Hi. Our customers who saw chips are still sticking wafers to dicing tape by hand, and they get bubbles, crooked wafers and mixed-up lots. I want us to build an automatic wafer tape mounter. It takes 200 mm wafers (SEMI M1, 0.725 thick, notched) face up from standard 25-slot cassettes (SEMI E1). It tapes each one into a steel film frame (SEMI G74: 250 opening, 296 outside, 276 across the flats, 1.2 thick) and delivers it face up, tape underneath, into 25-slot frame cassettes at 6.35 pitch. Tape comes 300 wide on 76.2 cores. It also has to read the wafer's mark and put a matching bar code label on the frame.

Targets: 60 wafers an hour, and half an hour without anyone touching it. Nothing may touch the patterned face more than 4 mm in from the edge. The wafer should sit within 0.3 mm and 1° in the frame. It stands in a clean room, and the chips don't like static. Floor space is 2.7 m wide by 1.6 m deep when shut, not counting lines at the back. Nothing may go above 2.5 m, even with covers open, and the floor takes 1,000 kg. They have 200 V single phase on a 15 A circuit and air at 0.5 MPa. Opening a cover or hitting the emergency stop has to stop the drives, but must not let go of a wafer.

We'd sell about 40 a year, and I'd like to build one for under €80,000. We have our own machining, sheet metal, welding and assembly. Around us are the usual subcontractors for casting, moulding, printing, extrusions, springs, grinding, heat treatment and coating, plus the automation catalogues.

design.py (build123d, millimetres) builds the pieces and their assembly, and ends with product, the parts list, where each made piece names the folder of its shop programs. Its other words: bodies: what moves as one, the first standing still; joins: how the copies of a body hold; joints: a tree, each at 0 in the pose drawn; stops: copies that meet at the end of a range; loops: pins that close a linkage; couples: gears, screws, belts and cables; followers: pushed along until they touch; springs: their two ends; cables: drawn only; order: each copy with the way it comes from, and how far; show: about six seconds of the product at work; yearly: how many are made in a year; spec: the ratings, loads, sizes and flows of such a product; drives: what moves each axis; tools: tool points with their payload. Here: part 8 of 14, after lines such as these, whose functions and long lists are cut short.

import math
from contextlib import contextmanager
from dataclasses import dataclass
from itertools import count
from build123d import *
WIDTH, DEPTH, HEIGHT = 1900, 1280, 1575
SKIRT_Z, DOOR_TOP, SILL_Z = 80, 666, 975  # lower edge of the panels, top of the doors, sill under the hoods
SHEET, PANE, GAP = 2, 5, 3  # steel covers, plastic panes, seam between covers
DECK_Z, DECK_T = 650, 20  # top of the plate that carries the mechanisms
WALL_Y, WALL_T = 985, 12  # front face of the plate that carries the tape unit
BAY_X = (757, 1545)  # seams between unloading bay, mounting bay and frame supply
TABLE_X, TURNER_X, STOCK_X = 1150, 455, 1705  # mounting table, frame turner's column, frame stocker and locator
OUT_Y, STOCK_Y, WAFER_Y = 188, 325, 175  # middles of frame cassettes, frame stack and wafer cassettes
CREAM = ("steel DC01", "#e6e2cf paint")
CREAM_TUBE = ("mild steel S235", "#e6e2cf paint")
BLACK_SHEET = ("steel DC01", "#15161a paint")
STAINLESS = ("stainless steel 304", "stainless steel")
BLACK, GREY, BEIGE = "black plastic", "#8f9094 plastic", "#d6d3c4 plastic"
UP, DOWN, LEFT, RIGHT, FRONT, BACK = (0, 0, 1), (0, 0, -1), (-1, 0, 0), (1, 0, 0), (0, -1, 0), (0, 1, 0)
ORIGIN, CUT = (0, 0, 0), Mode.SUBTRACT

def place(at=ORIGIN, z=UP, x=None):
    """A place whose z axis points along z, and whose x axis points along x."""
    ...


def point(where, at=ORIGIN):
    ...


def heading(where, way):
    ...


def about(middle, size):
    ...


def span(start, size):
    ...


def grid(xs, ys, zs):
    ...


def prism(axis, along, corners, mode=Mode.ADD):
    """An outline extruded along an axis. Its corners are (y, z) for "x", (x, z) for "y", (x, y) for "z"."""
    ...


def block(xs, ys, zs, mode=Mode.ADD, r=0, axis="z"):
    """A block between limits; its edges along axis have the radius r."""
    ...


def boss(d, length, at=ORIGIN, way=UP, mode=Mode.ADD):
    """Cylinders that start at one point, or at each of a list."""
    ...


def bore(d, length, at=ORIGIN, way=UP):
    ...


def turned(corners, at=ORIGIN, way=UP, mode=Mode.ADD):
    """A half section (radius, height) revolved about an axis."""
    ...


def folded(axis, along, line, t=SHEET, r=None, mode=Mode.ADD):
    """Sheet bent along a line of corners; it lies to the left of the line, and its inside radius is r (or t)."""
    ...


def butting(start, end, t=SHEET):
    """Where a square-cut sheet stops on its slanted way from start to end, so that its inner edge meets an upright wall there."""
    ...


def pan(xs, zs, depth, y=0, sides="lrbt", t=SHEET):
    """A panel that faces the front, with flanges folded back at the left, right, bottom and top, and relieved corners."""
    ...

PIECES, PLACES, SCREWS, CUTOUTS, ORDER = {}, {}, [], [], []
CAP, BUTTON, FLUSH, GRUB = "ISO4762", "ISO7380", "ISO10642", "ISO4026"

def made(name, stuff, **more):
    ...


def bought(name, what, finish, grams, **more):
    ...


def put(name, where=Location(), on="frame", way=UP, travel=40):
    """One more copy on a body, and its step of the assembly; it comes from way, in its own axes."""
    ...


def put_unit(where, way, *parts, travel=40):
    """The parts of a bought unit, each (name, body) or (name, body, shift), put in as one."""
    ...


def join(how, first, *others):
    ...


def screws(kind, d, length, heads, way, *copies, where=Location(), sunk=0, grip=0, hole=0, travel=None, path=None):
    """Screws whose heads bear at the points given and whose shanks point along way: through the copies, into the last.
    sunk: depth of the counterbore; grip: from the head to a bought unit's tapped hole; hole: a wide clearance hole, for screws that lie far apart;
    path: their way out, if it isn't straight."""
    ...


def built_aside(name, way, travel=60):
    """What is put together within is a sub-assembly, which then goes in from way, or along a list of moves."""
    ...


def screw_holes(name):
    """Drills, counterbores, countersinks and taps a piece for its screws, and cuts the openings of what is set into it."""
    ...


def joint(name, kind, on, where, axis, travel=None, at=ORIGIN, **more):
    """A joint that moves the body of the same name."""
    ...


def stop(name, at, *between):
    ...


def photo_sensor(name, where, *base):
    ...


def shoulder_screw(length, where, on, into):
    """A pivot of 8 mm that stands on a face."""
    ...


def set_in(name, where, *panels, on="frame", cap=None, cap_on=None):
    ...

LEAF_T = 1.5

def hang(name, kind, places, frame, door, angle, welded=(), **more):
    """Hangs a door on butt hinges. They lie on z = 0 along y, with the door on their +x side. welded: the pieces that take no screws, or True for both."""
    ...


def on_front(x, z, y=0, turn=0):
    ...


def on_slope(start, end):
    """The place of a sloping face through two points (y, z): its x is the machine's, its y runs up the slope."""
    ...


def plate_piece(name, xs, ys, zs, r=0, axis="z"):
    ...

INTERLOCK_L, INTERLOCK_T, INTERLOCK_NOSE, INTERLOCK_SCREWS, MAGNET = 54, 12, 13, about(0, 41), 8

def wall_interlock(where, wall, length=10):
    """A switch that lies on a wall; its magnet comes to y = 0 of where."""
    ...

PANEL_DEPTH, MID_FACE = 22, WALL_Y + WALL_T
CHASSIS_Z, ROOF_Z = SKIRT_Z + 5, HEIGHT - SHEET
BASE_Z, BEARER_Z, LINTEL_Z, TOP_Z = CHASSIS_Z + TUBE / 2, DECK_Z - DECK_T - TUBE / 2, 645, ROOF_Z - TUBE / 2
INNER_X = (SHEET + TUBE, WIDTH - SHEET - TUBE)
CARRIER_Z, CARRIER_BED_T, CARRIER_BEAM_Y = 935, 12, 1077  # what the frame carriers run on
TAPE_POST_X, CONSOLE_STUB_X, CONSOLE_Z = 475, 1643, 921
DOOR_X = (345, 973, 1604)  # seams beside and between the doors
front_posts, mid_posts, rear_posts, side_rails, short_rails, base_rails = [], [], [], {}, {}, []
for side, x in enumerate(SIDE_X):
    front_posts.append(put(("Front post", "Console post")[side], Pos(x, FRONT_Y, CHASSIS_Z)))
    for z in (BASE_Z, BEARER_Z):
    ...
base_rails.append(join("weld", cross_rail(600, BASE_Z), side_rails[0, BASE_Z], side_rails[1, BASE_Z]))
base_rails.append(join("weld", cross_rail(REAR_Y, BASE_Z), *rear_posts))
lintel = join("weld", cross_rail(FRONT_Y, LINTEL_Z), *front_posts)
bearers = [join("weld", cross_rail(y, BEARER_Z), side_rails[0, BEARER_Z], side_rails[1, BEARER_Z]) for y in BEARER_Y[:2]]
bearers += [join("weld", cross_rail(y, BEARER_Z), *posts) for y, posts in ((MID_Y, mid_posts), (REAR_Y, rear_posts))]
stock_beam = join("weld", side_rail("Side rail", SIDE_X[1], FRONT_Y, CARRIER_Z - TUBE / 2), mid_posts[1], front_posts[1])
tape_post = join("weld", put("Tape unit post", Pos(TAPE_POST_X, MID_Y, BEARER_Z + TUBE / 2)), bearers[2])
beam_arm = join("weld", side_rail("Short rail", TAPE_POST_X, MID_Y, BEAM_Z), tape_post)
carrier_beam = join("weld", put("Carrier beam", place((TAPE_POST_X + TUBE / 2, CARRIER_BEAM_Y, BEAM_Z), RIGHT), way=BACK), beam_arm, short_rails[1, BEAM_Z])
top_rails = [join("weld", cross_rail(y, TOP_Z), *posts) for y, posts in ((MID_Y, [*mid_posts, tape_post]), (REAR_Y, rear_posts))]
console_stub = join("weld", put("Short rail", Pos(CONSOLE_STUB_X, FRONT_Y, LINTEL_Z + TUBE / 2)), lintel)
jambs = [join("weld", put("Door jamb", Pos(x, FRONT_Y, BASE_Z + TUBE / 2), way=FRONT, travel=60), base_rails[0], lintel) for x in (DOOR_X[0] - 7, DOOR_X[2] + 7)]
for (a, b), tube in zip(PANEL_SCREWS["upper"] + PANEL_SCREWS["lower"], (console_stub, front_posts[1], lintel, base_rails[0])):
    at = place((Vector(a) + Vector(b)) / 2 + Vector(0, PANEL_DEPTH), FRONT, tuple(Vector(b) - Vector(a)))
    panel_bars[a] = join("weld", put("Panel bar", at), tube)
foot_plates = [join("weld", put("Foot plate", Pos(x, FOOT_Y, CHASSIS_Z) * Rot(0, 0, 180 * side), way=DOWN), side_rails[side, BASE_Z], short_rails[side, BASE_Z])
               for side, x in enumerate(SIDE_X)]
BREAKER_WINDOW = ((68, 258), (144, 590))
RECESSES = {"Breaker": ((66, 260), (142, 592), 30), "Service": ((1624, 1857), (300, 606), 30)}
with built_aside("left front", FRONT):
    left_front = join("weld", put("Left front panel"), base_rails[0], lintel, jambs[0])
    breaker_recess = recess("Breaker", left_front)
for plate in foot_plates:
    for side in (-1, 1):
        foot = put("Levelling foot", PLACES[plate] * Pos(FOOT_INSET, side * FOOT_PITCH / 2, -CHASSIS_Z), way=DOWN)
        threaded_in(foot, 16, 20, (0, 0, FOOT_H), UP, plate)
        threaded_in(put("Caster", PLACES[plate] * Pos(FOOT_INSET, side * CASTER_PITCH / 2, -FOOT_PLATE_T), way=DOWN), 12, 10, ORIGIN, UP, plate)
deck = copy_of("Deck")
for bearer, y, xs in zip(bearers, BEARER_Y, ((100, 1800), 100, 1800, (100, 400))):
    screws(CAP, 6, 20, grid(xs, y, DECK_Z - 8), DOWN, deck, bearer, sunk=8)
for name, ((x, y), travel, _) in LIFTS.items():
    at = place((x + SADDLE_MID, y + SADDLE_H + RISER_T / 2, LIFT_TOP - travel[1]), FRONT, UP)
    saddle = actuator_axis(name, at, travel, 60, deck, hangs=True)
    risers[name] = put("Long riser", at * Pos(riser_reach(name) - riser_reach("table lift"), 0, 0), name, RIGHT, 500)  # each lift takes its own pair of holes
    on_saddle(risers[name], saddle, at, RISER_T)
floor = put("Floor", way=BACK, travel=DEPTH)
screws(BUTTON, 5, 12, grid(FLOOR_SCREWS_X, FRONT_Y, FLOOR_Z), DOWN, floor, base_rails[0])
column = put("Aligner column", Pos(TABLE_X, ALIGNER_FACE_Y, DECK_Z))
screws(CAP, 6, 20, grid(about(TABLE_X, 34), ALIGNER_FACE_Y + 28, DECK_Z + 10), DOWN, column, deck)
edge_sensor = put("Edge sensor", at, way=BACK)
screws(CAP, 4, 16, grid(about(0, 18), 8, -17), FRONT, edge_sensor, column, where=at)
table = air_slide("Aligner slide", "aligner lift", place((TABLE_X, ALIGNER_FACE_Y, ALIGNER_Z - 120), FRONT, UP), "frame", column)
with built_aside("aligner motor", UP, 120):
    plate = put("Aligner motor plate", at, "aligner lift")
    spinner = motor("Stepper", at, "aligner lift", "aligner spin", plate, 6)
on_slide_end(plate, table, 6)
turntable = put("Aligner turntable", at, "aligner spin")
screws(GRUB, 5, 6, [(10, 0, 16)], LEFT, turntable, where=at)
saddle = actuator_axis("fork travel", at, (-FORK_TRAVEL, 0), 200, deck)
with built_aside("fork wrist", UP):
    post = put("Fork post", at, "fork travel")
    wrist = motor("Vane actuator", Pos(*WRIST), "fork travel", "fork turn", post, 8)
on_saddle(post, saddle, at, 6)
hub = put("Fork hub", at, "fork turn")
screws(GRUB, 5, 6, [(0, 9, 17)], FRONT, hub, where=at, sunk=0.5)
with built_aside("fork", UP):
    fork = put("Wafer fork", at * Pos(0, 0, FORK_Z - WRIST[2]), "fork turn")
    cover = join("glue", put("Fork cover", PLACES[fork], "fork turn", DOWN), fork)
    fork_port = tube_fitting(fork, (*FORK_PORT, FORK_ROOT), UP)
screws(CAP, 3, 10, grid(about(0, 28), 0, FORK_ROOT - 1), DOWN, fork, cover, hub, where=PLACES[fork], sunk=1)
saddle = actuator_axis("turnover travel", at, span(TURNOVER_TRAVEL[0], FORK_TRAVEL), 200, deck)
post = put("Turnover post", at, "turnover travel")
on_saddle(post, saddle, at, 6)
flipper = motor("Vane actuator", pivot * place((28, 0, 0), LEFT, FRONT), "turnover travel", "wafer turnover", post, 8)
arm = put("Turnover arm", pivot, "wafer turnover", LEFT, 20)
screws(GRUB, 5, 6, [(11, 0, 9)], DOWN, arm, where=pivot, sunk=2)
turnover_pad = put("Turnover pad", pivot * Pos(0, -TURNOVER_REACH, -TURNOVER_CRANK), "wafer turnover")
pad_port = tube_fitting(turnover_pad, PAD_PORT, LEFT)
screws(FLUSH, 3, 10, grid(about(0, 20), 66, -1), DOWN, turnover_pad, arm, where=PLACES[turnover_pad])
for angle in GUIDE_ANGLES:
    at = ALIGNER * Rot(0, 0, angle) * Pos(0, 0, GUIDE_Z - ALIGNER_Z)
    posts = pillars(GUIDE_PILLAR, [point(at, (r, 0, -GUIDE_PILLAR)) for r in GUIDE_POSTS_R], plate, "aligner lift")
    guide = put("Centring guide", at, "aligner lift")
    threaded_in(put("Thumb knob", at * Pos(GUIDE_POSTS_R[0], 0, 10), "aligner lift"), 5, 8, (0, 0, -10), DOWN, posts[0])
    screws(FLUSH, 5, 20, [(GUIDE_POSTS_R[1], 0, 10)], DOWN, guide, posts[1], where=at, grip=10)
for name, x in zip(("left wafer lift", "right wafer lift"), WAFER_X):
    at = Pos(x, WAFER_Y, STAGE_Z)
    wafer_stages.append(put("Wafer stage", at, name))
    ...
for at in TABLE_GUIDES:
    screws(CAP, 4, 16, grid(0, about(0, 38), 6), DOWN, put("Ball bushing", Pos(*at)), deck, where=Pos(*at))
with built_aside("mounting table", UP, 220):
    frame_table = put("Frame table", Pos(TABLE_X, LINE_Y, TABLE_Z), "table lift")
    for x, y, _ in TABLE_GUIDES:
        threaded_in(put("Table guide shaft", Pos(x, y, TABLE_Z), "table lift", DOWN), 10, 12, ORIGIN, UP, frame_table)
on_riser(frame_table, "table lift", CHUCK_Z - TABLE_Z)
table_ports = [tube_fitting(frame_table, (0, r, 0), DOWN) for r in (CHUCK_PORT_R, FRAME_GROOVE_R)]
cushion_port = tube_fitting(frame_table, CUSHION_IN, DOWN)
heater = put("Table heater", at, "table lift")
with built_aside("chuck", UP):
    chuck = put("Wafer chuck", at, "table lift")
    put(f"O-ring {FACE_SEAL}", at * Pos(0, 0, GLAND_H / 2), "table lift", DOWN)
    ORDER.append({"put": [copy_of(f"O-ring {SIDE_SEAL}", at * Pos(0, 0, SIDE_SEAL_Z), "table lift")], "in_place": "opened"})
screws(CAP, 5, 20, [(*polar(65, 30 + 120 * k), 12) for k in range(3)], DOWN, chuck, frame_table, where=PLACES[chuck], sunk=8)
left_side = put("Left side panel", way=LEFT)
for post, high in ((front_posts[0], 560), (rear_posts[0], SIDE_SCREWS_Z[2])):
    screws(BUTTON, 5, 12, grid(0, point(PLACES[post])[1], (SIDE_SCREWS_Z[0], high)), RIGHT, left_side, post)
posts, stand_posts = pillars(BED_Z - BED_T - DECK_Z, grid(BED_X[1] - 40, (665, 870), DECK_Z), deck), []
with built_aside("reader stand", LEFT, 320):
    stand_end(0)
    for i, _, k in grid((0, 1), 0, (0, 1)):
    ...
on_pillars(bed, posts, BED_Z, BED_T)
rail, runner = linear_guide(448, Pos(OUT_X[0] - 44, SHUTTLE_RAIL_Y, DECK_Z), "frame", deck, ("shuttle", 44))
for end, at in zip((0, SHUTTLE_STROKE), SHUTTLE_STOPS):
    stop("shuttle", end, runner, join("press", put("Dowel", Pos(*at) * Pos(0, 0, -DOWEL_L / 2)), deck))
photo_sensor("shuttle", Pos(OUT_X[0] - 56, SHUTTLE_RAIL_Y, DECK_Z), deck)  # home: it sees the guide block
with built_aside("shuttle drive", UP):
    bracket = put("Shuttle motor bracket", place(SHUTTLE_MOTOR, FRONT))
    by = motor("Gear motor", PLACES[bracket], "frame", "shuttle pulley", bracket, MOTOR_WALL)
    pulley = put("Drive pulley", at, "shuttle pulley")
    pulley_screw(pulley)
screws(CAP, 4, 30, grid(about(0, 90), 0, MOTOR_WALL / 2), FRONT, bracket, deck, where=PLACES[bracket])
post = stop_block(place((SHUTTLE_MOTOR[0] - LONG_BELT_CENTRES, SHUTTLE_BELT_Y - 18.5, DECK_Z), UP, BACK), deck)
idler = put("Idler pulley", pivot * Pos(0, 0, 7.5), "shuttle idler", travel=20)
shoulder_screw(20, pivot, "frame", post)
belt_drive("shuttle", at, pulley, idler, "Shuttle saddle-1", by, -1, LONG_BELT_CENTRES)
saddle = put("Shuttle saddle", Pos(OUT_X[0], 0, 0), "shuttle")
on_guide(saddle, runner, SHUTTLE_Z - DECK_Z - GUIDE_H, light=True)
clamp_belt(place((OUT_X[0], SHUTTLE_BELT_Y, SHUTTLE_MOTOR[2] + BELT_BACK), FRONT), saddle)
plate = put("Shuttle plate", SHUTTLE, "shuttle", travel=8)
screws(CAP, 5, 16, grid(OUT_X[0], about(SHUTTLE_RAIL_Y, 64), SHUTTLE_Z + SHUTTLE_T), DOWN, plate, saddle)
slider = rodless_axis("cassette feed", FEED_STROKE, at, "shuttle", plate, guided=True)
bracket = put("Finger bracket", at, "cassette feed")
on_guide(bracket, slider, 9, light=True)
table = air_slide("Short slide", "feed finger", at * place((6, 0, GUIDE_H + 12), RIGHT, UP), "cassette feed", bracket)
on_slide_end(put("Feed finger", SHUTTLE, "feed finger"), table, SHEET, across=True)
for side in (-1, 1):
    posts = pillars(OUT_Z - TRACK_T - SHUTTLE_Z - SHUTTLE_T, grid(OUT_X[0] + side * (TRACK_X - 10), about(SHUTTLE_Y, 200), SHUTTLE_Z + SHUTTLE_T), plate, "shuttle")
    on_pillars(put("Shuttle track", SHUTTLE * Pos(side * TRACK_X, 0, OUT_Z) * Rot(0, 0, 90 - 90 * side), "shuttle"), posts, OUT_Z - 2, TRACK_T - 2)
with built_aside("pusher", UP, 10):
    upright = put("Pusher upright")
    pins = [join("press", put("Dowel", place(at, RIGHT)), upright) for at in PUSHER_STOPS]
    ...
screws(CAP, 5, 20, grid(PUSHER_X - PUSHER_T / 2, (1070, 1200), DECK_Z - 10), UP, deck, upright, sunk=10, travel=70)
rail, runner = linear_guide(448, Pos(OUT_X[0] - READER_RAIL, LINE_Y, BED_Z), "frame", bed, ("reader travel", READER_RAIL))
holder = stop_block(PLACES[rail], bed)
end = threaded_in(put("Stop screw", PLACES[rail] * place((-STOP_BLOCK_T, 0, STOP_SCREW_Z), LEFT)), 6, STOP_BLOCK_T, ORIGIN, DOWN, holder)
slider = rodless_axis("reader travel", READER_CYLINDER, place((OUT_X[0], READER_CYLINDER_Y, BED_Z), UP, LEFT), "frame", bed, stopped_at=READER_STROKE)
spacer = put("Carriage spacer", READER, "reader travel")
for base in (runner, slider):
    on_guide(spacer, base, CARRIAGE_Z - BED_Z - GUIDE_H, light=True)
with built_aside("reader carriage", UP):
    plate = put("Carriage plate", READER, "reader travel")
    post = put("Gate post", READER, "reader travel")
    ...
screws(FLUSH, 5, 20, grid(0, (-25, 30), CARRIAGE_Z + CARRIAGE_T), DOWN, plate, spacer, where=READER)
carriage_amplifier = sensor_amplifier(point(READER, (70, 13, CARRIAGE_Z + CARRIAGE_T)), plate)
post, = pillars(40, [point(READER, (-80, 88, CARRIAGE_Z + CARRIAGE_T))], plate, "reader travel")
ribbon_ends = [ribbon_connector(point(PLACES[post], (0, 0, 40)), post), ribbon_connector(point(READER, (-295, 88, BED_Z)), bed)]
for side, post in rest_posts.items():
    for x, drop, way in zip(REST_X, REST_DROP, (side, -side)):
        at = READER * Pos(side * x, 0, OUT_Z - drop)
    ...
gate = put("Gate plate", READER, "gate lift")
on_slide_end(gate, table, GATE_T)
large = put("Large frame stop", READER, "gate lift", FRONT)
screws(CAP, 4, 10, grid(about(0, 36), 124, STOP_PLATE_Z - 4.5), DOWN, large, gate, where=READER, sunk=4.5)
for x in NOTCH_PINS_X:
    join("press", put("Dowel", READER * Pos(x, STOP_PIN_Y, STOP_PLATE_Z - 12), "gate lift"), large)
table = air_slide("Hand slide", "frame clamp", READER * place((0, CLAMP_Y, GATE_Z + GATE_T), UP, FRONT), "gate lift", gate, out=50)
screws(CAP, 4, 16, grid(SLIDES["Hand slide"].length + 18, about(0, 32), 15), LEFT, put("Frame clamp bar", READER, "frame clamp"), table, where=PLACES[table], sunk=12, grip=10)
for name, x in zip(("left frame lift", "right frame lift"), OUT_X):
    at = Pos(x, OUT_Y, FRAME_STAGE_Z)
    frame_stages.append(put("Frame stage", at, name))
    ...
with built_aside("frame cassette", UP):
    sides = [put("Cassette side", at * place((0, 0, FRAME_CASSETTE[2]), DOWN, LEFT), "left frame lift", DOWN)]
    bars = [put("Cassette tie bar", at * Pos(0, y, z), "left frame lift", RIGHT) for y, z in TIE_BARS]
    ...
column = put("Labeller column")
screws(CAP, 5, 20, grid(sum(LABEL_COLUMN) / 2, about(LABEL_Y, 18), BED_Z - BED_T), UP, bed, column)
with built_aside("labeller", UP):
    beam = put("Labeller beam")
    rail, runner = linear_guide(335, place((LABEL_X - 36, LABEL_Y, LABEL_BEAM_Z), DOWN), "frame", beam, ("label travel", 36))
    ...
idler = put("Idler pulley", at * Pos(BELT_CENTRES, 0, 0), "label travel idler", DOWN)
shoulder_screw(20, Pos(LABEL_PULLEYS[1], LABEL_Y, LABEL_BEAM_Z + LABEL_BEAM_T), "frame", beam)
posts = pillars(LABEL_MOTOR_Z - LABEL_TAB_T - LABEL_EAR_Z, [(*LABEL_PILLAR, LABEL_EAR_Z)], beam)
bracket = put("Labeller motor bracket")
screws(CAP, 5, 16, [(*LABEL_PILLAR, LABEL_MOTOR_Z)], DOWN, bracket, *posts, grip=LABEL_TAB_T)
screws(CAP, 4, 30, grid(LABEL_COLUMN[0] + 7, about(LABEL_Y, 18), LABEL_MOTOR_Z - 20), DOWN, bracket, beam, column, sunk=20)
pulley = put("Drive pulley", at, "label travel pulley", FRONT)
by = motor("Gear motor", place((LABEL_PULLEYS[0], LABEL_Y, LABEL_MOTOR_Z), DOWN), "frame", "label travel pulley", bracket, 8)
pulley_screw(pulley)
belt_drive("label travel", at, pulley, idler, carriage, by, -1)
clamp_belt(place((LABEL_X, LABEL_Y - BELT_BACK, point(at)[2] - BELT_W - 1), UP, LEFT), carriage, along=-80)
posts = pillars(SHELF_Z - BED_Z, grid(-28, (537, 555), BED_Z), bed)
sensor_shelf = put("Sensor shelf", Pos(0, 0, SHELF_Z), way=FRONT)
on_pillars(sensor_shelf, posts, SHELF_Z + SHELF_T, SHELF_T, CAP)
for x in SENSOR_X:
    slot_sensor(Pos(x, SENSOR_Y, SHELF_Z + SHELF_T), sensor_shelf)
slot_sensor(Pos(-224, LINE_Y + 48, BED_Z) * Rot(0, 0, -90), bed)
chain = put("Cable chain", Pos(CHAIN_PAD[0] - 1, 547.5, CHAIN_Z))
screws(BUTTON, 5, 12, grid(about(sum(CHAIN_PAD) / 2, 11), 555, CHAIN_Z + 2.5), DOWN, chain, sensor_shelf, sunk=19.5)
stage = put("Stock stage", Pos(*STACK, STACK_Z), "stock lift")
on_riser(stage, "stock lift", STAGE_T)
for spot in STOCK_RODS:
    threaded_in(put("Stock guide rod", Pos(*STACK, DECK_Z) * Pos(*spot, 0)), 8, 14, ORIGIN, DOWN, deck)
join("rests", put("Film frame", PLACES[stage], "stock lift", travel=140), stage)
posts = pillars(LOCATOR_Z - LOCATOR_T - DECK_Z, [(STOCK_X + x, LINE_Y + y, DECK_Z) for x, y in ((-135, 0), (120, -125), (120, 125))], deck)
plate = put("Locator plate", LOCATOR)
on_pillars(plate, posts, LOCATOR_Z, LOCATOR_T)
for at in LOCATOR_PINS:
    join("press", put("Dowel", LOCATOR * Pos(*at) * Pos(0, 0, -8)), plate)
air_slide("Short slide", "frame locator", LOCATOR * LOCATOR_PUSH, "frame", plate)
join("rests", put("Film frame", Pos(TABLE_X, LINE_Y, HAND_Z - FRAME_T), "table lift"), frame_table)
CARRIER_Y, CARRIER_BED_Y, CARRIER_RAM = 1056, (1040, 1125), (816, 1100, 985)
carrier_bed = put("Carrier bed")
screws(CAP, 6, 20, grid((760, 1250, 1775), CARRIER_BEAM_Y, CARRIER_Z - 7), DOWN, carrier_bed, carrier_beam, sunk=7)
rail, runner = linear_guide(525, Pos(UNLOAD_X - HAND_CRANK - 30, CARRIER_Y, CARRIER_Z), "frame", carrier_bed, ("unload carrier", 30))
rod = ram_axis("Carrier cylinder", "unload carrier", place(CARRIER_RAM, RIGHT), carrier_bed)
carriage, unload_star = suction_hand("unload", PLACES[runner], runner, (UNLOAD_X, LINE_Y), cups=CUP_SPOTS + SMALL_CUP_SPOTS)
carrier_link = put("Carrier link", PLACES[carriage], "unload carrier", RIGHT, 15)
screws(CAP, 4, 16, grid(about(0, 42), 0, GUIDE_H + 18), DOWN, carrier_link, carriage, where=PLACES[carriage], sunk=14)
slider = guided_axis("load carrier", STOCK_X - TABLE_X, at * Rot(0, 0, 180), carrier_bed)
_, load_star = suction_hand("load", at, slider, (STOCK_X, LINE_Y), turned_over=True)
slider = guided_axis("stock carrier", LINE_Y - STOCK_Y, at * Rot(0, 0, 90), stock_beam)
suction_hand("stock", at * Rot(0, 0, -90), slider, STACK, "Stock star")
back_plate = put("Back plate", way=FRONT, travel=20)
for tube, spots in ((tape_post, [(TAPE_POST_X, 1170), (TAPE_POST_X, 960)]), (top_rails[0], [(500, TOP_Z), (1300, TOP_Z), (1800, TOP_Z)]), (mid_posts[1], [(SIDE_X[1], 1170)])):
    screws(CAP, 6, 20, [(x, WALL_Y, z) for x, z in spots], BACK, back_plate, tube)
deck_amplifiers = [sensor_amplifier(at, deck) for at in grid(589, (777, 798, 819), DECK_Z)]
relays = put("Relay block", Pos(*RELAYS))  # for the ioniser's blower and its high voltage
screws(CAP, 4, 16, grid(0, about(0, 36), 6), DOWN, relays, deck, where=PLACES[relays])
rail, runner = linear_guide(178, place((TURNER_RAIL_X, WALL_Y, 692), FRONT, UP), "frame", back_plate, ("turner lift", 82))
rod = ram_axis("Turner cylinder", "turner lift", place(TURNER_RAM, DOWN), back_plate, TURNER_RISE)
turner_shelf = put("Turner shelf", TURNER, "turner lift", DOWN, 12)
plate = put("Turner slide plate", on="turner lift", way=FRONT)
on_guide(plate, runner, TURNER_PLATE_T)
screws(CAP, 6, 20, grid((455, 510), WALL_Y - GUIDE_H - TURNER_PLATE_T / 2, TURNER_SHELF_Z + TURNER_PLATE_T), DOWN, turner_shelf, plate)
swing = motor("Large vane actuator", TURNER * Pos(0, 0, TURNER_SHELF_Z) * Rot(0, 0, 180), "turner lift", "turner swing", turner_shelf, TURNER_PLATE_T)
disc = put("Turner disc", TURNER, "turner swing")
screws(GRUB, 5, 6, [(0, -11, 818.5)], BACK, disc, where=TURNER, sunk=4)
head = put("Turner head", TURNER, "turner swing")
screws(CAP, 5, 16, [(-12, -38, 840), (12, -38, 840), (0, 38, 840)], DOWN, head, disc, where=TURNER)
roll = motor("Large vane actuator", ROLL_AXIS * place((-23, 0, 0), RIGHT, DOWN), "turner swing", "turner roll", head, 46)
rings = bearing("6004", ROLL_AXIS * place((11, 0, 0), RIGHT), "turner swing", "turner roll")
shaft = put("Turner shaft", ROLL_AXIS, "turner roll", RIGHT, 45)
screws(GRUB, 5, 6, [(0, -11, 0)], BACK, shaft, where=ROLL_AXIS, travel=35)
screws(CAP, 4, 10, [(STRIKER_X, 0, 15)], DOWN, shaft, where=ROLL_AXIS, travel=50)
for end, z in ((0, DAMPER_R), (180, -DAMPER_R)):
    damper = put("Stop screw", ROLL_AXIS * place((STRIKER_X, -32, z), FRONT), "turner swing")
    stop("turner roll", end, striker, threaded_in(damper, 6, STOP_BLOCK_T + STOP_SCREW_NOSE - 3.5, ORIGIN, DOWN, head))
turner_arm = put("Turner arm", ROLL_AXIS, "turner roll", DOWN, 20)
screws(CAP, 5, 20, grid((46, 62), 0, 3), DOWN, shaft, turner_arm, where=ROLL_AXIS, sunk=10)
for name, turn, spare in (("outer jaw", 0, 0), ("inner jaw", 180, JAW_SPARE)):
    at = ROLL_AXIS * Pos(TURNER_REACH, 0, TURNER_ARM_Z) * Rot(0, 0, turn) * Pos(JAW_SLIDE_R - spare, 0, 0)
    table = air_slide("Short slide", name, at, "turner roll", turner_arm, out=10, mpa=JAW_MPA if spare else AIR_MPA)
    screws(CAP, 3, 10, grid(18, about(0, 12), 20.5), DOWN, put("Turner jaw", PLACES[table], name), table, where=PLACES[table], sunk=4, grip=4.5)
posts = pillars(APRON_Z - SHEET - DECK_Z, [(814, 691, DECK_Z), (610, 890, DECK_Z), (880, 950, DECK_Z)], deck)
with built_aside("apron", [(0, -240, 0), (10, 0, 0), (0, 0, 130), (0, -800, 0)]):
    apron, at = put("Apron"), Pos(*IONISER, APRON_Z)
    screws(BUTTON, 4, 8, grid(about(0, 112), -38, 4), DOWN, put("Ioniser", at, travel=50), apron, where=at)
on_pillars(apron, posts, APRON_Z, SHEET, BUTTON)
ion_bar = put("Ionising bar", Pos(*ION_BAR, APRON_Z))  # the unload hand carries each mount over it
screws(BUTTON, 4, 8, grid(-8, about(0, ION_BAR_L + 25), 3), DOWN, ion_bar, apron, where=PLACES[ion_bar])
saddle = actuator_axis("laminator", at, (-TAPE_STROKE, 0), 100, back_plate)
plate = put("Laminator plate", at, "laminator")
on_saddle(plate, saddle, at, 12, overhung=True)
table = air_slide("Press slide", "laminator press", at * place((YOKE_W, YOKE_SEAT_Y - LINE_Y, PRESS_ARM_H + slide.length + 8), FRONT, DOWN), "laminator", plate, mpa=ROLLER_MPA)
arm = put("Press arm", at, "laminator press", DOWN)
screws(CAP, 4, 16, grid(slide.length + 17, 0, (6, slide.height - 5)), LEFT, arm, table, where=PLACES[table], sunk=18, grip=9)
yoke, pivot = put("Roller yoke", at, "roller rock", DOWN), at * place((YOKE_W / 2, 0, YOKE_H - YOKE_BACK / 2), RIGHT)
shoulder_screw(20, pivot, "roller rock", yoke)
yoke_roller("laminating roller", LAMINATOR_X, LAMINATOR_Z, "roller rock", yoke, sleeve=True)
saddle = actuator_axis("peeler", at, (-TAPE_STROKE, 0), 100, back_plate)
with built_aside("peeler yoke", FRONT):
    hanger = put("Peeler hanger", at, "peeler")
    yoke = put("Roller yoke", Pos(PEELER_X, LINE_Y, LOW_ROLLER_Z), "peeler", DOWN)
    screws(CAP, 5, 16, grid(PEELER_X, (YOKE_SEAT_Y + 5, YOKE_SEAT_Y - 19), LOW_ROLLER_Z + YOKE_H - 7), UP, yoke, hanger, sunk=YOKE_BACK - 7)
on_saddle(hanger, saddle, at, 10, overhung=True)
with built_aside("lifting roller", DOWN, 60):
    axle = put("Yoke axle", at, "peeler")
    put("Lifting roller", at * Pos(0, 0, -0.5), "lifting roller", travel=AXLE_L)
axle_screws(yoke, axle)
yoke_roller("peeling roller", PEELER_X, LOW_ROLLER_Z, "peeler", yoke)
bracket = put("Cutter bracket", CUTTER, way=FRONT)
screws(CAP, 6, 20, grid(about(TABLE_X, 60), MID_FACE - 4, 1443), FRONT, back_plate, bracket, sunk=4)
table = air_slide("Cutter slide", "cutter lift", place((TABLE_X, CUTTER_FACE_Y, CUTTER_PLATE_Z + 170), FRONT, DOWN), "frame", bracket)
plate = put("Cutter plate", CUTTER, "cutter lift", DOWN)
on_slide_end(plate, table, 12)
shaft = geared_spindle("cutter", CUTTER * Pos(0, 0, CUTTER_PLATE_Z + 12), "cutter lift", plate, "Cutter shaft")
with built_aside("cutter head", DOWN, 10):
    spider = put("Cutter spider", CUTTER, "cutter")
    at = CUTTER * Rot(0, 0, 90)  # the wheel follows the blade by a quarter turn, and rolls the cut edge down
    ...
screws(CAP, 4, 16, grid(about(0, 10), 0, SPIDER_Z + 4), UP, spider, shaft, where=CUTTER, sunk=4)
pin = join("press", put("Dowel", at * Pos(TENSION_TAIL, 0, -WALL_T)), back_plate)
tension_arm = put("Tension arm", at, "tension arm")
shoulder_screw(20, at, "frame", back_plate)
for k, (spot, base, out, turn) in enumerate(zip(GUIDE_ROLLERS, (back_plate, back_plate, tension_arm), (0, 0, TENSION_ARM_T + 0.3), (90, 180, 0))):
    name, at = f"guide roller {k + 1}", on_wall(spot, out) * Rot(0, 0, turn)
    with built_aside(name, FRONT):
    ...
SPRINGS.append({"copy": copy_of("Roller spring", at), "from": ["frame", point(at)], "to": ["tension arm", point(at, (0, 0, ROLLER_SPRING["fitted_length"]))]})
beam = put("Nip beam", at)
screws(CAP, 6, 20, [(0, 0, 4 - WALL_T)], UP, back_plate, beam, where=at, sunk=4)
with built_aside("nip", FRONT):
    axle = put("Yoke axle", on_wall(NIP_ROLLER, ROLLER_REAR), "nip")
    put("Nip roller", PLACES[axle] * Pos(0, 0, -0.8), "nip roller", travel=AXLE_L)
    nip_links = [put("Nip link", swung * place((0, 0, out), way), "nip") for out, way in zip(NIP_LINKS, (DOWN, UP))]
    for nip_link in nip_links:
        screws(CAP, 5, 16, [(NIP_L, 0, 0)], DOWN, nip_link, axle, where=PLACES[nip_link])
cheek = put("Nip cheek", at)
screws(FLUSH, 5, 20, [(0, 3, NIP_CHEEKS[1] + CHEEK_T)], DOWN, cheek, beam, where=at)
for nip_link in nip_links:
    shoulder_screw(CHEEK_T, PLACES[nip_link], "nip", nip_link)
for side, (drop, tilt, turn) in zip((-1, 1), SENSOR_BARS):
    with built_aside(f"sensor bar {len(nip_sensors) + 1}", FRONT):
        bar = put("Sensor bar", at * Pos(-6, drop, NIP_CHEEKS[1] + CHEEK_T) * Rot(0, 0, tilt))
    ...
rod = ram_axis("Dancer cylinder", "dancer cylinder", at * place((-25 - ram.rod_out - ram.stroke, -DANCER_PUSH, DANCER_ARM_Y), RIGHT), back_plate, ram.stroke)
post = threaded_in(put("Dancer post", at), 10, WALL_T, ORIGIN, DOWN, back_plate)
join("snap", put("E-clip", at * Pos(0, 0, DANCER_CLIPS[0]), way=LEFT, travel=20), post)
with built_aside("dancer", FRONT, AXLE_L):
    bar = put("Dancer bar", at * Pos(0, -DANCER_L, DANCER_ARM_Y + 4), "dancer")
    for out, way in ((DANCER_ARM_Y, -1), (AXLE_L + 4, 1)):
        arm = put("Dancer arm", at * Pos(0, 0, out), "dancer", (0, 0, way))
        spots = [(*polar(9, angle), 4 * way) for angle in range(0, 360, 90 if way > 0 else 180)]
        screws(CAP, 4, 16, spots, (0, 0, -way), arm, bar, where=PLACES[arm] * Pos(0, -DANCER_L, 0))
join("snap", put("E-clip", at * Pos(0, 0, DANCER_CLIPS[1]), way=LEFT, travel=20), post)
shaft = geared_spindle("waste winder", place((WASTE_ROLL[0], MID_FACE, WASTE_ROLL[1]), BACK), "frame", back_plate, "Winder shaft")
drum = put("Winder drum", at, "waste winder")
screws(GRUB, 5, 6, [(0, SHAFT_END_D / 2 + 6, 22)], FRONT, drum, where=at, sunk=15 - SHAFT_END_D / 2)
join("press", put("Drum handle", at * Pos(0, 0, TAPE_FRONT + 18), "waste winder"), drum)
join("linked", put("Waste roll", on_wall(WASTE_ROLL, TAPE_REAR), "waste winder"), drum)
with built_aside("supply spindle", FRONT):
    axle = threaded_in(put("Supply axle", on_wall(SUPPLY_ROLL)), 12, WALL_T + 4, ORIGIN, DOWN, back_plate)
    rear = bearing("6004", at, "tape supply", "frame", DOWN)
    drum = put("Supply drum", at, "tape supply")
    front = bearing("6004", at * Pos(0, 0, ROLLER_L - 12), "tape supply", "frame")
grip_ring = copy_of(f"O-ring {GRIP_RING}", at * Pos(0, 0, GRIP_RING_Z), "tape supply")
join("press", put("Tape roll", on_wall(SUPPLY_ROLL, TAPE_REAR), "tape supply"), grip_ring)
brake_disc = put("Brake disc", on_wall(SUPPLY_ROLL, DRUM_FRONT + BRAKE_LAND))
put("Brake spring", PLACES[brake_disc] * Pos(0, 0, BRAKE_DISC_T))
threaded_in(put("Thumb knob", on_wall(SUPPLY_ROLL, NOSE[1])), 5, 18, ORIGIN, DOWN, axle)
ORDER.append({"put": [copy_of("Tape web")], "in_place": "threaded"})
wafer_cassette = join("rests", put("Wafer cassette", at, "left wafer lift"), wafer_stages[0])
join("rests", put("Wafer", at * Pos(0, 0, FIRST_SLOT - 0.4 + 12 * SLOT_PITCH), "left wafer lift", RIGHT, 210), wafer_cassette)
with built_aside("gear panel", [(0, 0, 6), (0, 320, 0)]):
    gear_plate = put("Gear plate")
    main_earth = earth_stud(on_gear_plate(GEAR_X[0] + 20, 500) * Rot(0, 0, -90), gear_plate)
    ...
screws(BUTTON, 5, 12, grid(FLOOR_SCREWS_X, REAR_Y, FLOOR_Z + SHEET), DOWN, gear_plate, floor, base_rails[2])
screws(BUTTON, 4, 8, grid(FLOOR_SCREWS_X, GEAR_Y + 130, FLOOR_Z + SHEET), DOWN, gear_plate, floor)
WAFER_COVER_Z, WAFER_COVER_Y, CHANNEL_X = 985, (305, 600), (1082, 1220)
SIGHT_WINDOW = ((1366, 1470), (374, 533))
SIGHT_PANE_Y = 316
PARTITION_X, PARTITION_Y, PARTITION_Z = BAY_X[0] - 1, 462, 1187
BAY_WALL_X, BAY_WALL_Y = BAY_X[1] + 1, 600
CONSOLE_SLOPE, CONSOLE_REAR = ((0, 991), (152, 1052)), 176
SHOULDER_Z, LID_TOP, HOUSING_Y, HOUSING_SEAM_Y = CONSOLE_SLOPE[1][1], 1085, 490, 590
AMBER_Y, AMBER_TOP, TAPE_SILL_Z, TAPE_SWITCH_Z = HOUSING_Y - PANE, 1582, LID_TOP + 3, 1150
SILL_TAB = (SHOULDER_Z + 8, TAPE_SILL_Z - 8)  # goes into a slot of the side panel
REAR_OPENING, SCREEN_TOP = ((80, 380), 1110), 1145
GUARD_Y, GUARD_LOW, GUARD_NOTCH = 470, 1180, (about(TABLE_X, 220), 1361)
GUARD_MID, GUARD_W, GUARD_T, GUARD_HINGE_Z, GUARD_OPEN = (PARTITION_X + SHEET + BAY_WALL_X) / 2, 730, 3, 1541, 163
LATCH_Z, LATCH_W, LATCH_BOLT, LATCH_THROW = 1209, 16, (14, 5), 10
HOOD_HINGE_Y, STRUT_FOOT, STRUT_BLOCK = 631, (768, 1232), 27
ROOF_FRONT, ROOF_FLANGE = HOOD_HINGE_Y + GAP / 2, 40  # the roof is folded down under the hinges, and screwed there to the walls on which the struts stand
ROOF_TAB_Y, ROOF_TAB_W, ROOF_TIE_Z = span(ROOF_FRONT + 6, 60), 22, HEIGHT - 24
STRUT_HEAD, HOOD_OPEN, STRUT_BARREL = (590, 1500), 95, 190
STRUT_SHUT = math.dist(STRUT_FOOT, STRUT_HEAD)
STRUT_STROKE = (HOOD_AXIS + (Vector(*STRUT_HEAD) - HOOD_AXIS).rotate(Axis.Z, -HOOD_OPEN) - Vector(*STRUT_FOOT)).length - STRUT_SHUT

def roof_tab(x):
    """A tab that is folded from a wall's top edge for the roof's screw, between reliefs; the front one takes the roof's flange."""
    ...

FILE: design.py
@made("Partition", CREAM)
def make_partition():
    with BuildPart() as p:
        folded("z", (PARTITION_Z, ROOF_Z), [(PARTITION_X + 30, WALL_Y), (PARTITION_X, WALL_Y), (PARTITION_X, PARTITION_Y)])
        block(span(PARTITION_X, SHEET), (ROOF_FRONT - 0.5, ROOF_TAB_Y[0]), (HEIGHT - ROOF_FLANGE - 1, ROOF_Z), CUT)
        roof_tab(PARTITION_X)
        screw_holes("Partition")
    return p.part


SENSOR_STRIP_Y, WORK_LAMP, LAMP_SCREWS = 657, (575, 1220), ((598, 1229), (572, 1211), (552, 1211))


@made("Sensor strip", STAINLESS)
def make_sensor_strip():
    front, rear = about(SENSOR_STRIP_Y, 18)
    with BuildPart() as p:
        prism("x", span(PARTITION_X, -SHEET), [(front, 1212, 1), (695, 1212, 1), (695, 1236, 1), (rear, 1236, 2), (rear, 1365, 1), (front, 1365, 1)])
        screw_holes("Sensor strip")
    return p.part


@bought("Work lamp", "tubular machine lamp 30 x 260 on an end foot, 24 V 8 W", "white plastic", 240)
def make_work_lamp():
    y, z = WORK_LAMP
    with BuildPart() as p:
        block(span(PARTITION_X + SHEET, 14), about(y, 62), about(z, 34), r=4, axis="x")
        turned([(0, 14), (15, 14), (15, 274, 4), (0, 274)], (PARTITION_X + SHEET, y, z), RIGHT)
        screw_holes("Work lamp")
    return p.part


@made("Tape housing", CREAM)
def make_tape_housing():
    rear, end = WALL_Y - SHEET, WIDTH - SHEET
    with BuildPart() as p:
        folded("z", (SHOULDER_Z + 1, ROOF_Z), [(BAY_WALL_X - 28, rear), (BAY_WALL_X, rear), (BAY_WALL_X, HOUSING_Y), (end, HOUSING_Y)])
        block((end, WIDTH), span(HOUSING_Y, SHEET), SILL_TAB)
        block(about(BAY_WALL_X, 60), (BAY_WALL_Y, WALL_Y), (SHOULDER_Z, PARTITION_Z), CUT)
        block((BAY_WALL_X, WIDTH), span(HOUSING_Y, 2 * SHEET + 0.5), (TAPE_SILL_Z, ROOF_Z), CUT)  # doorway
        roof_tab(BAY_WALL_X)
        screw_holes("Tape housing")
    return p.part


@made("Rear screen", BLACK_SHEET)
def make_rear_screen():
    front, rear = CARRIER_BED_Y
    with BuildPart() as p:  # its top is the tray in which the carriers' ribbons of tubes roll
        folded("x", (TAPE_POST_X + 25, INNER_X[1] - 5), [(front, SCREEN_TOP + 15), (front, SCREEN_TOP), (rear, SCREEN_TOP), (rear, DECK_Z)])
        screw_holes("Rear screen")
    return p.part


TENSION_KNOBS, KNOB_PITCH = (1834, 600, 1156), 33
TAPE_TOGGLES = grid((1757, 1779), TENSION_KNOBS[1], TENSION_KNOBS[2] - 11)  # they jog the winder and the peeler for threading


@made("Knob bracket", CREAM)
def make_knob_bracket():
    x, y, z = TENSION_KNOBS
    with BuildPart() as p:
        folded("z", about(z, 40), [(x - 52, y), (WIDTH - SHEET, y), (WIDTH - SHEET, y + 30)], 3)
        block((TAPE_TOGGLES[0][0] - 9, x - 52), span(y, 3), (z - 20, z - 2))
        screw_holes("Knob bracket")
    return p.part


@made("Strut block", CREAM_TUBE)
def make_strut_block():
    return plate_piece("Strut block", about(0, 30), about(-5, 40), (0, STRUT_BLOCK))


GAS_STRUT = f"gas strut 7/18, 270 N, stroke {STRUT_STROKE:.0f}, eyes 8"


@bought("Gas strut barrel", GAS_STRUT, "black paint", 150)
def make_gas_strut_barrel():
    with BuildPart() as p:
        boss(16, 7.8, (0, 0, 0.1))
        boss(7, 30, (0, 0, 4), RIGHT)
        turned([(0, 26), (9, 26, 3), (9, STRUT_BARREL, 2), (0, STRUT_BARREL)], (0, 0, 4), RIGHT)
        bore(14, STRUT_STROKE + 6, (STRUT_BARREL - 10, 0, 4), LEFT)
        bore(7.06, 10, (STRUT_BARREL, 0, 4), LEFT)
        bore(8.06, 8)
    return p.part


@bought("Gas strut rod", GAS_STRUT, "blackened steel", 90)
def make_gas_strut_rod():
    piston = STRUT_BARREL - 10 - STRUT_STROKE
    with BuildPart() as p:
        boss(16, 7.8, (STRUT_SHUT, 0, 0.1))
        boss(7, STRUT_SHUT - piston, (piston, 0, 4), RIGHT)
        boss(13.94, 6, (piston, 0, 4), LEFT)
        bore(8.06, 8, (STRUT_SHUT, 0, 0))
    return p.part


@made("Guard frame", CREAM)
def make_guard_frame():
    low = WAFER_COVER_Z + 5
    with BuildPart() as p:
        pan((PARTITION_X + SHEET, BAY_WALL_X), (low, ROOF_Z - 2), 60, GUARD_Y, "lr", GUARD_T)
        block(about(GUARD_MID, GUARD_W + GAP), about(GUARD_Y, 8), (low - 10, GUARD_HINGE_Z + GAP / 2), CUT, r=2, axis="y")
        block((PARTITION_X, BAY_WALL_X + 1), span(GUARD_Y + 26, 50), (low - 10, GUARD_LOW + 15), CUT, r=3, axis="x")  # the legs are slimmer below the walls
        screw_holes("Guard frame")
    return p.part


@made("Cutter guard", ("aluminium 5052-H32", CREAM[1]))
def make_cutter_guard():
    with BuildPart() as p:
        block(about(GUARD_MID, GUARD_W), span(GUARD_Y, GUARD_T), (GUARD_LOW, GUARD_HINGE_Z - GAP / 2), r=2, axis="y")
        block(GUARD_NOTCH[0], about(GUARD_Y, 8), (GUARD_LOW - 10, GUARD_NOTCH[1]), CUT, r=3, axis="y")
        for x in about(GUARD_MID, GUARD_W):
            block(about(x, 72), about(GUARD_Y, 8), (1348, 1511), CUT, r=2, axis="y")
        screw_holes("Cutter guard")
    return p.part


LATCH = "stainless slide latch with knob; its guide and its keeper are like saddles"


@bought("Latch saddle", LATCH, "stainless steel", 22, material="stainless steel 304")
def make_latch_saddle():
    wide, high = LATCH_BOLT
    with BuildPart() as p:
        block(about(0, LATCH_W), about(0, 34), (0, 10), r=1)
        block(about(0, 11), about(0, 54), (0, LEAF_T), r=3)
        block(about(0, LATCH_W), about(0, wide + 0.1), (0, high + 0.1), CUT)
        block(about(0, LATCH_THROW + 3), about(0, 4), (0, high + 3), CUT)  # the bolt's pin runs here
        screw_holes("Latch saddle")
    return p.part


@bought("Latch bolt", LATCH, "#3c3d40 chrome", 34)
def make_latch_bolt():
    wide, high = LATCH_BOLT
    with BuildPart() as p:
        block((-38, LATCH_W / 2 + LATCH_THROW), about(0, wide), span(0.05, high), r=2)
        boss(3, 2.5, (LATCH_THROW / 2, 0, high))
        turned([(0, high), (4, high), (4, 12), (10, 12, 2), (10, 21, 3), (0, 21)], (-31, 0, 0))
    return p.part


screen = put("Rear screen", way=BACK, travel=200)
screws(BUTTON, 4, 8, grid((700, 1730), CARRIER_BED_Y[1] + SHEET, CARRIER_Z - CARRIER_BED_T / 2), FRONT, screen, carrier_bed)
with built_aside("bay wall", UP, 40):
    bay_wall = put("Bay wall")
    lid_switch = wall_interlock(place((BAY_WALL_X + SHEET, STOCK_Y, SHOULDER_Z - 1), RIGHT), bay_wall)
screws(BUTTON, 5, 12, grid(BAY_WALL_X - 16, (370, 585), DECK_Z + SHEET), DOWN, bay_wall, deck)
for name, x in (("Left wafer cover", (800, 1050)), ("Right wafer cover", (1235, 1310))):
    with built_aside(name.lower(), UP, 20):
        cover = put(name)
        if "Right" in name:
            join("weld", put("Cover nose", way=FRONT), cover)
            spots = grid((SIGHT_WINDOW[0][0] - 8, SIGHT_WINDOW[0][1] + 8), (SIGHT_WINDOW[1][0] + 10, SIGHT_WINDOW[1][1] - 4), WAFER_COVER_Z)
            spots += grid(about(sum(SIGHT_WINDOW[0]) / 2, 82), SIGHT_PANE_Y + 10, WAFER_COVER_Z)
            screws(BUTTON, 3, 6, spots, DOWN, cover, put("Sight pane", way=DOWN))
    screws(BUTTON, 4, 12, grid(x, WAFER_COVER_Y[0] - 9, DECK_Z + SHEET), DOWN, cover, deck, path=[(0, 0, 80), (0, -400, 0)] if "Left" in name else None)
rear_wall = put("Rear wall", travel=930)
screws(BUTTON, 4, 8, grid((200, 430), MID_FACE - SHEET, TOP_Z), BACK, rear_wall, top_rails[0])
photo_sensor("turned frame", on_front(393, 1005, MID_FACE - SHEET), rear_wall)
strut_blocks = []


def walled(name, where, *faces):
    """A wall with the blocks for the hoods' gas struts welded on."""
    with built_aside(name.lower(), UP):
        wall = put(name, where)
        strut_blocks.extend(join("weld", put("Strut block", place((x, *STRUT_FOOT), (side, 0, 0), (0, side, 0))), wall) for x, side in faces)
    return wall


left_wall = walled("Left wall", Rot(0, 0, -90), (SHEET, 1))
screws(BUTTON, 4, 12, grid(14, MID_FACE - 2 * SHEET, (1133, 1334)), BACK, left_wall, rear_wall, mid_posts[0])
partition = walled("Partition", Location(), (PARTITION_X, -1), (PARTITION_X + SHEET, 1))
screws(BUTTON, 5, 12, grid(PARTITION_X + 18, WALL_Y - SHEET, (1290, 1500)), BACK, partition, back_plate)
strip = put("Sensor strip", way=LEFT, travel=20)
screws(BUTTON, 4, 8, [(PARTITION_X - SHEET, SENSOR_STRIP_Y, 1357)], RIGHT, strip, partition)
photo_sensor("waste roll", place((PARTITION_X - SHEET, SENSOR_STRIP_Y, 1280), LEFT), strip, partition)  # sees a full roll
work_lamp = put("Work lamp", way=FRONT)
screws(BUTTON, 5, 12, [(PARTITION_X, *at) for at in LAMP_SCREWS], RIGHT, partition, work_lamp, grip=SHEET)
tape_housing = walled("Tape housing", Location(), (BAY_WALL_X, -1))
screws(BUTTON, 5, 12, grid(BAY_WALL_X - 16, WALL_Y - SHEET, (1290, 1500)), BACK, tape_housing, back_plate)
tape_switch = wall_interlock(place((BAY_WALL_X + SHEET, HOUSING_Y + SHEET + MAGNET, TAPE_SWITCH_Z), RIGHT, UP), tape_housing)
struts = []

for block_copy in strut_blocks:
    seat = PLACES[block_copy] * Pos(0, 0, STRUT_BLOCK)
    head, number = Pos(0, STRUT_HEAD[0] - STRUT_FOOT[0], STRUT_HEAD[1] - STRUT_FOOT[1]) * seat, len(struts) + 1
    at = place(point(head), heading(head, UP), tuple(seat.position - head.position))
    struts.append((number, seat, head, put_unit(at, UP, ("Gas strut barrel", f"strut {number}"), ("Gas strut rod", f"strut rod {number}"), travel=12)))
    shoulder_screw(8, seat, "frame", block_copy)
with built_aside("cutter guard", FRONT, 80):
    guard_frame, guard = put("Guard frame"), put("Cutter guard", on="cutter guard", way=FRONT)
    # The guard's weight gives 3.4 N m at most, and its two friction hinges hold 5.
    hang("cutter guard", "Stand hinge", [place((x, GUARD_Y, GUARD_HINGE_Z), FRONT, DOWN) for x in about(GUARD_MID, 400)], guard_frame, guard, GUARD_OPEN, welded=[guard_frame],
         after={"right hood": HOOD_OPEN, "left latch": LATCH_THROW, "right latch": LATCH_THROW}, holds_by=["Stand hinge frame leaf-1", "Stand hinge door leaf-1"])
    set_in("Blade counter", on_front(1419, 1460, GUARD_Y), guard, on="cutter guard")
    set_in("Toggle switch", on_front(891, 1247, GUARD_Y), guard, on="cutter guard")
    for name, x, turn in zip(("left latch", "right latch"), about(GUARD_MID, GUARD_W - 9), (180, 0)):
        at = on_front(x, LATCH_Z, GUARD_Y, turn)
        saddle, bolt = put_unit(at, UP, ("Latch saddle", "cutter guard"), ("Latch bolt", name))
        keeper = put("Latch saddle", at * Pos(LATCH_W + 2, 0, 0))
        for copy, base in ((saddle, guard), (keeper, guard_frame)):
            screws(BUTTON, 3, 6, grid(0, about(0, 43), LEAF_T), DOWN, copy, base, where=PLACES[copy])
        joint(name, "slide", "cutter guard", at, LEFT, (0, LATCH_THROW), (0, 0, LATCH_BOLT[1] / 2))
        for end in (0, LATCH_THROW):
            stop(name, end, bolt, saddle)
    stop("cutter guard", 0, saddle, guard_frame)  # the saddles overlap the frame
screws(BUTTON, 5, 12, grid(PARTITION_X, GUARD_Y + 48, (1219, 1454)), RIGHT, partition, guard_frame)
screws(BUTTON, 5, 12, grid(BAY_WALL_X + SHEET, GUARD_Y + 48, (1219, 1454)), LEFT, tape_housing, guard_frame)

# ================================================================ front: panels, doors, console
BULGE_X, BULGE_Z, BULGE_DEPTH = about(TABLE_X, 284), (674, SILL_Z), 45
TIE_PLATE_Z, HOOD_SWITCH_Z, DOOR_DEPTH, DOOR_HINGE_Z = 820, 957, 16, (199, 508)
PIVOT = (11, 9)  # of a concealed hinge, from the seam and from the front
SERVICE_WINDOW = ((1626, 1855), (302, 604))
SWITCH_BOX_X, SWITCH_SLOPE, SWITCH_BOX_LOW = (1682, 1866), ((-42, 764), (0, 807)), 708


@made("Middle front panel", CREAM)
def make_middle_front_panel():
    with BuildPart() as p:
        pan((DOOR_X[0] + GAP / 2, BAY_X[1] - 0.5), (DOOR_TOP + 1, SILL_Z), PANEL_DEPTH)
        block((BULGE_X[0] + 25, BULGE_X[1] - 25), (-1, 3), (BULGE_Z[0] + 20, BULGE_Z[1] - 15), CUT, r=5, axis="y")
        screw_holes("Middle front panel")
    return p.part


@made("Front bulge", CREAM)
def make_front_bulge():
    with BuildPart() as p:
        pan(BULGE_X, BULGE_Z, BULGE_DEPTH, -BULGE_DEPTH)
    return p.part


@made("Tie plate", STAINLESS)
def make_tie_plate():
    return plate_piece("Tie plate", about(0, 52), about(0, 112), (0, SHEET), 5)


HOOD_SWITCH_X, DOOR_SWITCH = (235, 580, 893, 1410), (162, 638)
interlocks = []


def hood_interlock(x, panel):
    """A switch behind a front panel, under a slot in the sill."""
    at = on_front(x, HOOD_SWITCH_Z, SHEET)
    interlocks.append(put("Interlock switch", at, way=DOWN, travel=22))
    screws(BUTTON, 4, 8, grid(INTERLOCK_SCREWS, 0, SHEET), DOWN, panel, interlocks[-1], where=at, grip=SHEET)
    CUTOUTS.append((panel, Pos(x, 14, SILL_Z), SlotOverall(INTERLOCK_L, 6).face()))


@made("Upper right panel", CREAM)
def make_upper_right_panel():
    with BuildPart() as p:
        pan((BAY_X[1] + 0.5, WIDTH), (DOOR_TOP, CONSOLE_Z - 0.5), PANEL_DEPTH - 0.5, sides="lr")
        block((SWITCH_BOX_X[0] + 15, SWITCH_BOX_X[1] - 15), (-1, 3), (SWITCH_BOX_LOW + 15, SWITCH_SLOPE[1][1] - 8), CUT, r=3, axis="y")
        screw_holes("Upper right panel")
    return p.part


@made("Lower right panel", CREAM)
def make_lower_right_panel():
    with BuildPart() as p:
        pan((DOOR_X[2] + GAP / 2, WIDTH), (SKIRT_Z, DOOR_TOP - 1), PANEL_DEPTH - 0.5, sides="lr")
        block(SERVICE_WINDOW[0], (-1, 3), SERVICE_WINDOW[1], CUT, r=2, axis="y")
        screw_holes("Lower right panel")
    return p.part


def legend_piece(word):
    (x0, x1), (z0, z1), depth = RECESSES[word]
    return plate_piece(f"{word} legend plate", (x0 + 5, x1 - 5), span(depth, -1), (z0 + 5, z1 - 5))


LEGEND = ("aluminium 5052-H32", "#4b4b47 paint")


@made("Breaker legend plate", LEGEND)
def make_breaker_legend_plate():
    return legend_piece("Breaker")


@made("Service legend plate", LEGEND)
def make_service_legend_plate():
    return legend_piece("Service")


def window_piece(name, window, y=0):
    xs, zs = ((a + 1.5, b - 1.5) for a, b in window)
    return plate_piece(name, xs, span(y, PANE), zs, 2, "y")


@made("Breaker window", ("acrylic", "#6e5f22 clear"))
def make_breaker_window():
    return window_piece("Breaker window", BREAKER_WINDOW)


@made("Service window", ("acrylic", "#6e5f22 clear"))
def make_service_window():
    return window_piece("Service window", SERVICE_WINDOW)


def door_piece(name, seams, hinge_x):
    with BuildPart() as p:
        pan((seams[0] + GAP / 2, seams[1] - GAP / 2), (SKIRT_Z, DOOR_TOP - GAP), DOOR_DEPTH)
        for z in DOOR_HINGE_Z:
            block(about(hinge_x, 12), (5, DOOR_DEPTH + 1), about(z, 46), CUT)
        screw_holes(name)
    return p.part


@made("Left door", CREAM)
def make_left_door():
    return door_piece("Left door", DOOR_X[:2], DOOR_X[0])


@made("Right door", CREAM)
def make_right_door():
    return door_piece("Right door", DOOR_X[1:], DOOR_X[2])


CONCEALED_HINGE = "concealed cabinet hinge 40, steel"


@bought("Concealed hinge frame leaf", CONCEALED_HINGE, "zinc steel", 35, material="steel DC01")
def make_concealed_hinge_frame_leaf():
    x, y = PIVOT
    with BuildPart() as p:
        prism("z", about(0, 16), [(x - 2, y), (x + 2, y), (x + 2, 32), (1, 32), (1, 50), (-2, 50), (-2, 28), (x - 2, 28)])
        boss(9, 16, (x, y, -8))
        boss(4, 40, (x, y, -20))
    return p.part


@bought("Concealed hinge door leaf", CONCEALED_HINGE, "zinc steel", 30)
def make_concealed_hinge_door_leaf():
    x, y = PIVOT
    with BuildPart() as p:
        prism("z", about(0, 40), [(6.5, SHEET), (26, SHEET), (26, SHEET + 6), (16, SHEET + 6), (16, SHEET + 2), (6.5, SHEET + 2)])
        for z in (-20, 8.1):
            block(about(x, 9), (SHEET, y + 4.5), span(z, 11.9), r=3)
        bore(4.06, 40, (x, y, -20))
        screw_holes("Concealed hinge door leaf")
    return p.part


@bought("Door catch", "magnetic door catch", BLACK, 40)
def make_door_catch():
    return plate_piece("Door catch", about(0, 90), (DOOR_DEPTH, 50), (-12, 0), 2)


@made("Switch box", CREAM)
def make_switch_box():
    with BuildPart() as p:
        folded("x", SWITCH_BOX_X, [butting(*SWITCH_SLOPE), SWITCH_SLOPE[0], butting(SWITCH_SLOPE[0], (0, SWITCH_BOX_LOW))])
        screw_holes("Switch box")
    return p.part


@made("Switch box cheek", CREAM)
def make_switch_box_cheek():
    with BuildPart() as p:
        prism("x", (0, SHEET), [SWITCH_SLOPE[1], (*SWITCH_SLOPE[0], 4), (0, SWITCH_BOX_LOW)])
    return p.part


@made("Switch plate", ("aluminium 5052-H32", "white paint"))
def make_switch_plate():
    return plate_piece("Switch plate", SWITCH_BOX_X, (4, 58), (0, 1), 1)


@made("Console", CREAM)
def make_console():
    with BuildPart() as p:
        folded("x", (BAY_WALL_X + 2 * SHEET, WIDTH - SHEET), [(CONSOLE_REAR + 10, SHOULDER_Z), *CONSOLE_SLOPE[::-1], (0, CONSOLE_Z + 1)])
        with Locations(on_slope(*CONSOLE_SLOPE) * Pos(*CONSOLE_STOP, 0)):
            Cylinder(28.5, 8, mode=CUT)
        screw_holes("Console")
    return p.part


CONSOLE_STOP, STOP_WELL = (1864, 80), 28


@made("Stop bracket", CREAM)
def make_stop_bracket():
    with BuildPart() as p:
        folded("x", about(0, 56), [(-34, -SHEET), (-34, -STOP_WELL - SHEET), (34, -STOP_WELL - SHEET), (34, -SHEET)])
        screw_holes("Stop bracket")
    return p.part


@made("Console cheek", CREAM)
def make_console_cheek():
    with BuildPart() as p:
        prism("x", (0, SHEET), [(0, CONSOLE_Z + 1), (*CONSOLE_SLOPE[0], 4), (*CONSOLE_SLOPE[1], 4), (CONSOLE_REAR + 10, SHOULDER_Z), (CONSOLE_REAR + 10, CONSOLE_Z - 20), (30, CONSOLE_Z - 20), (30, CONSOLE_Z + 1)])
        screw_holes("Console cheek")
    return p.part


@made("Console plate", ("aluminium 5052-H32", "#35363a paint"))
def make_console_plate():
    return plate_piece("Console plate", (1564, 1827), (15, 146), (0, 1), 3)
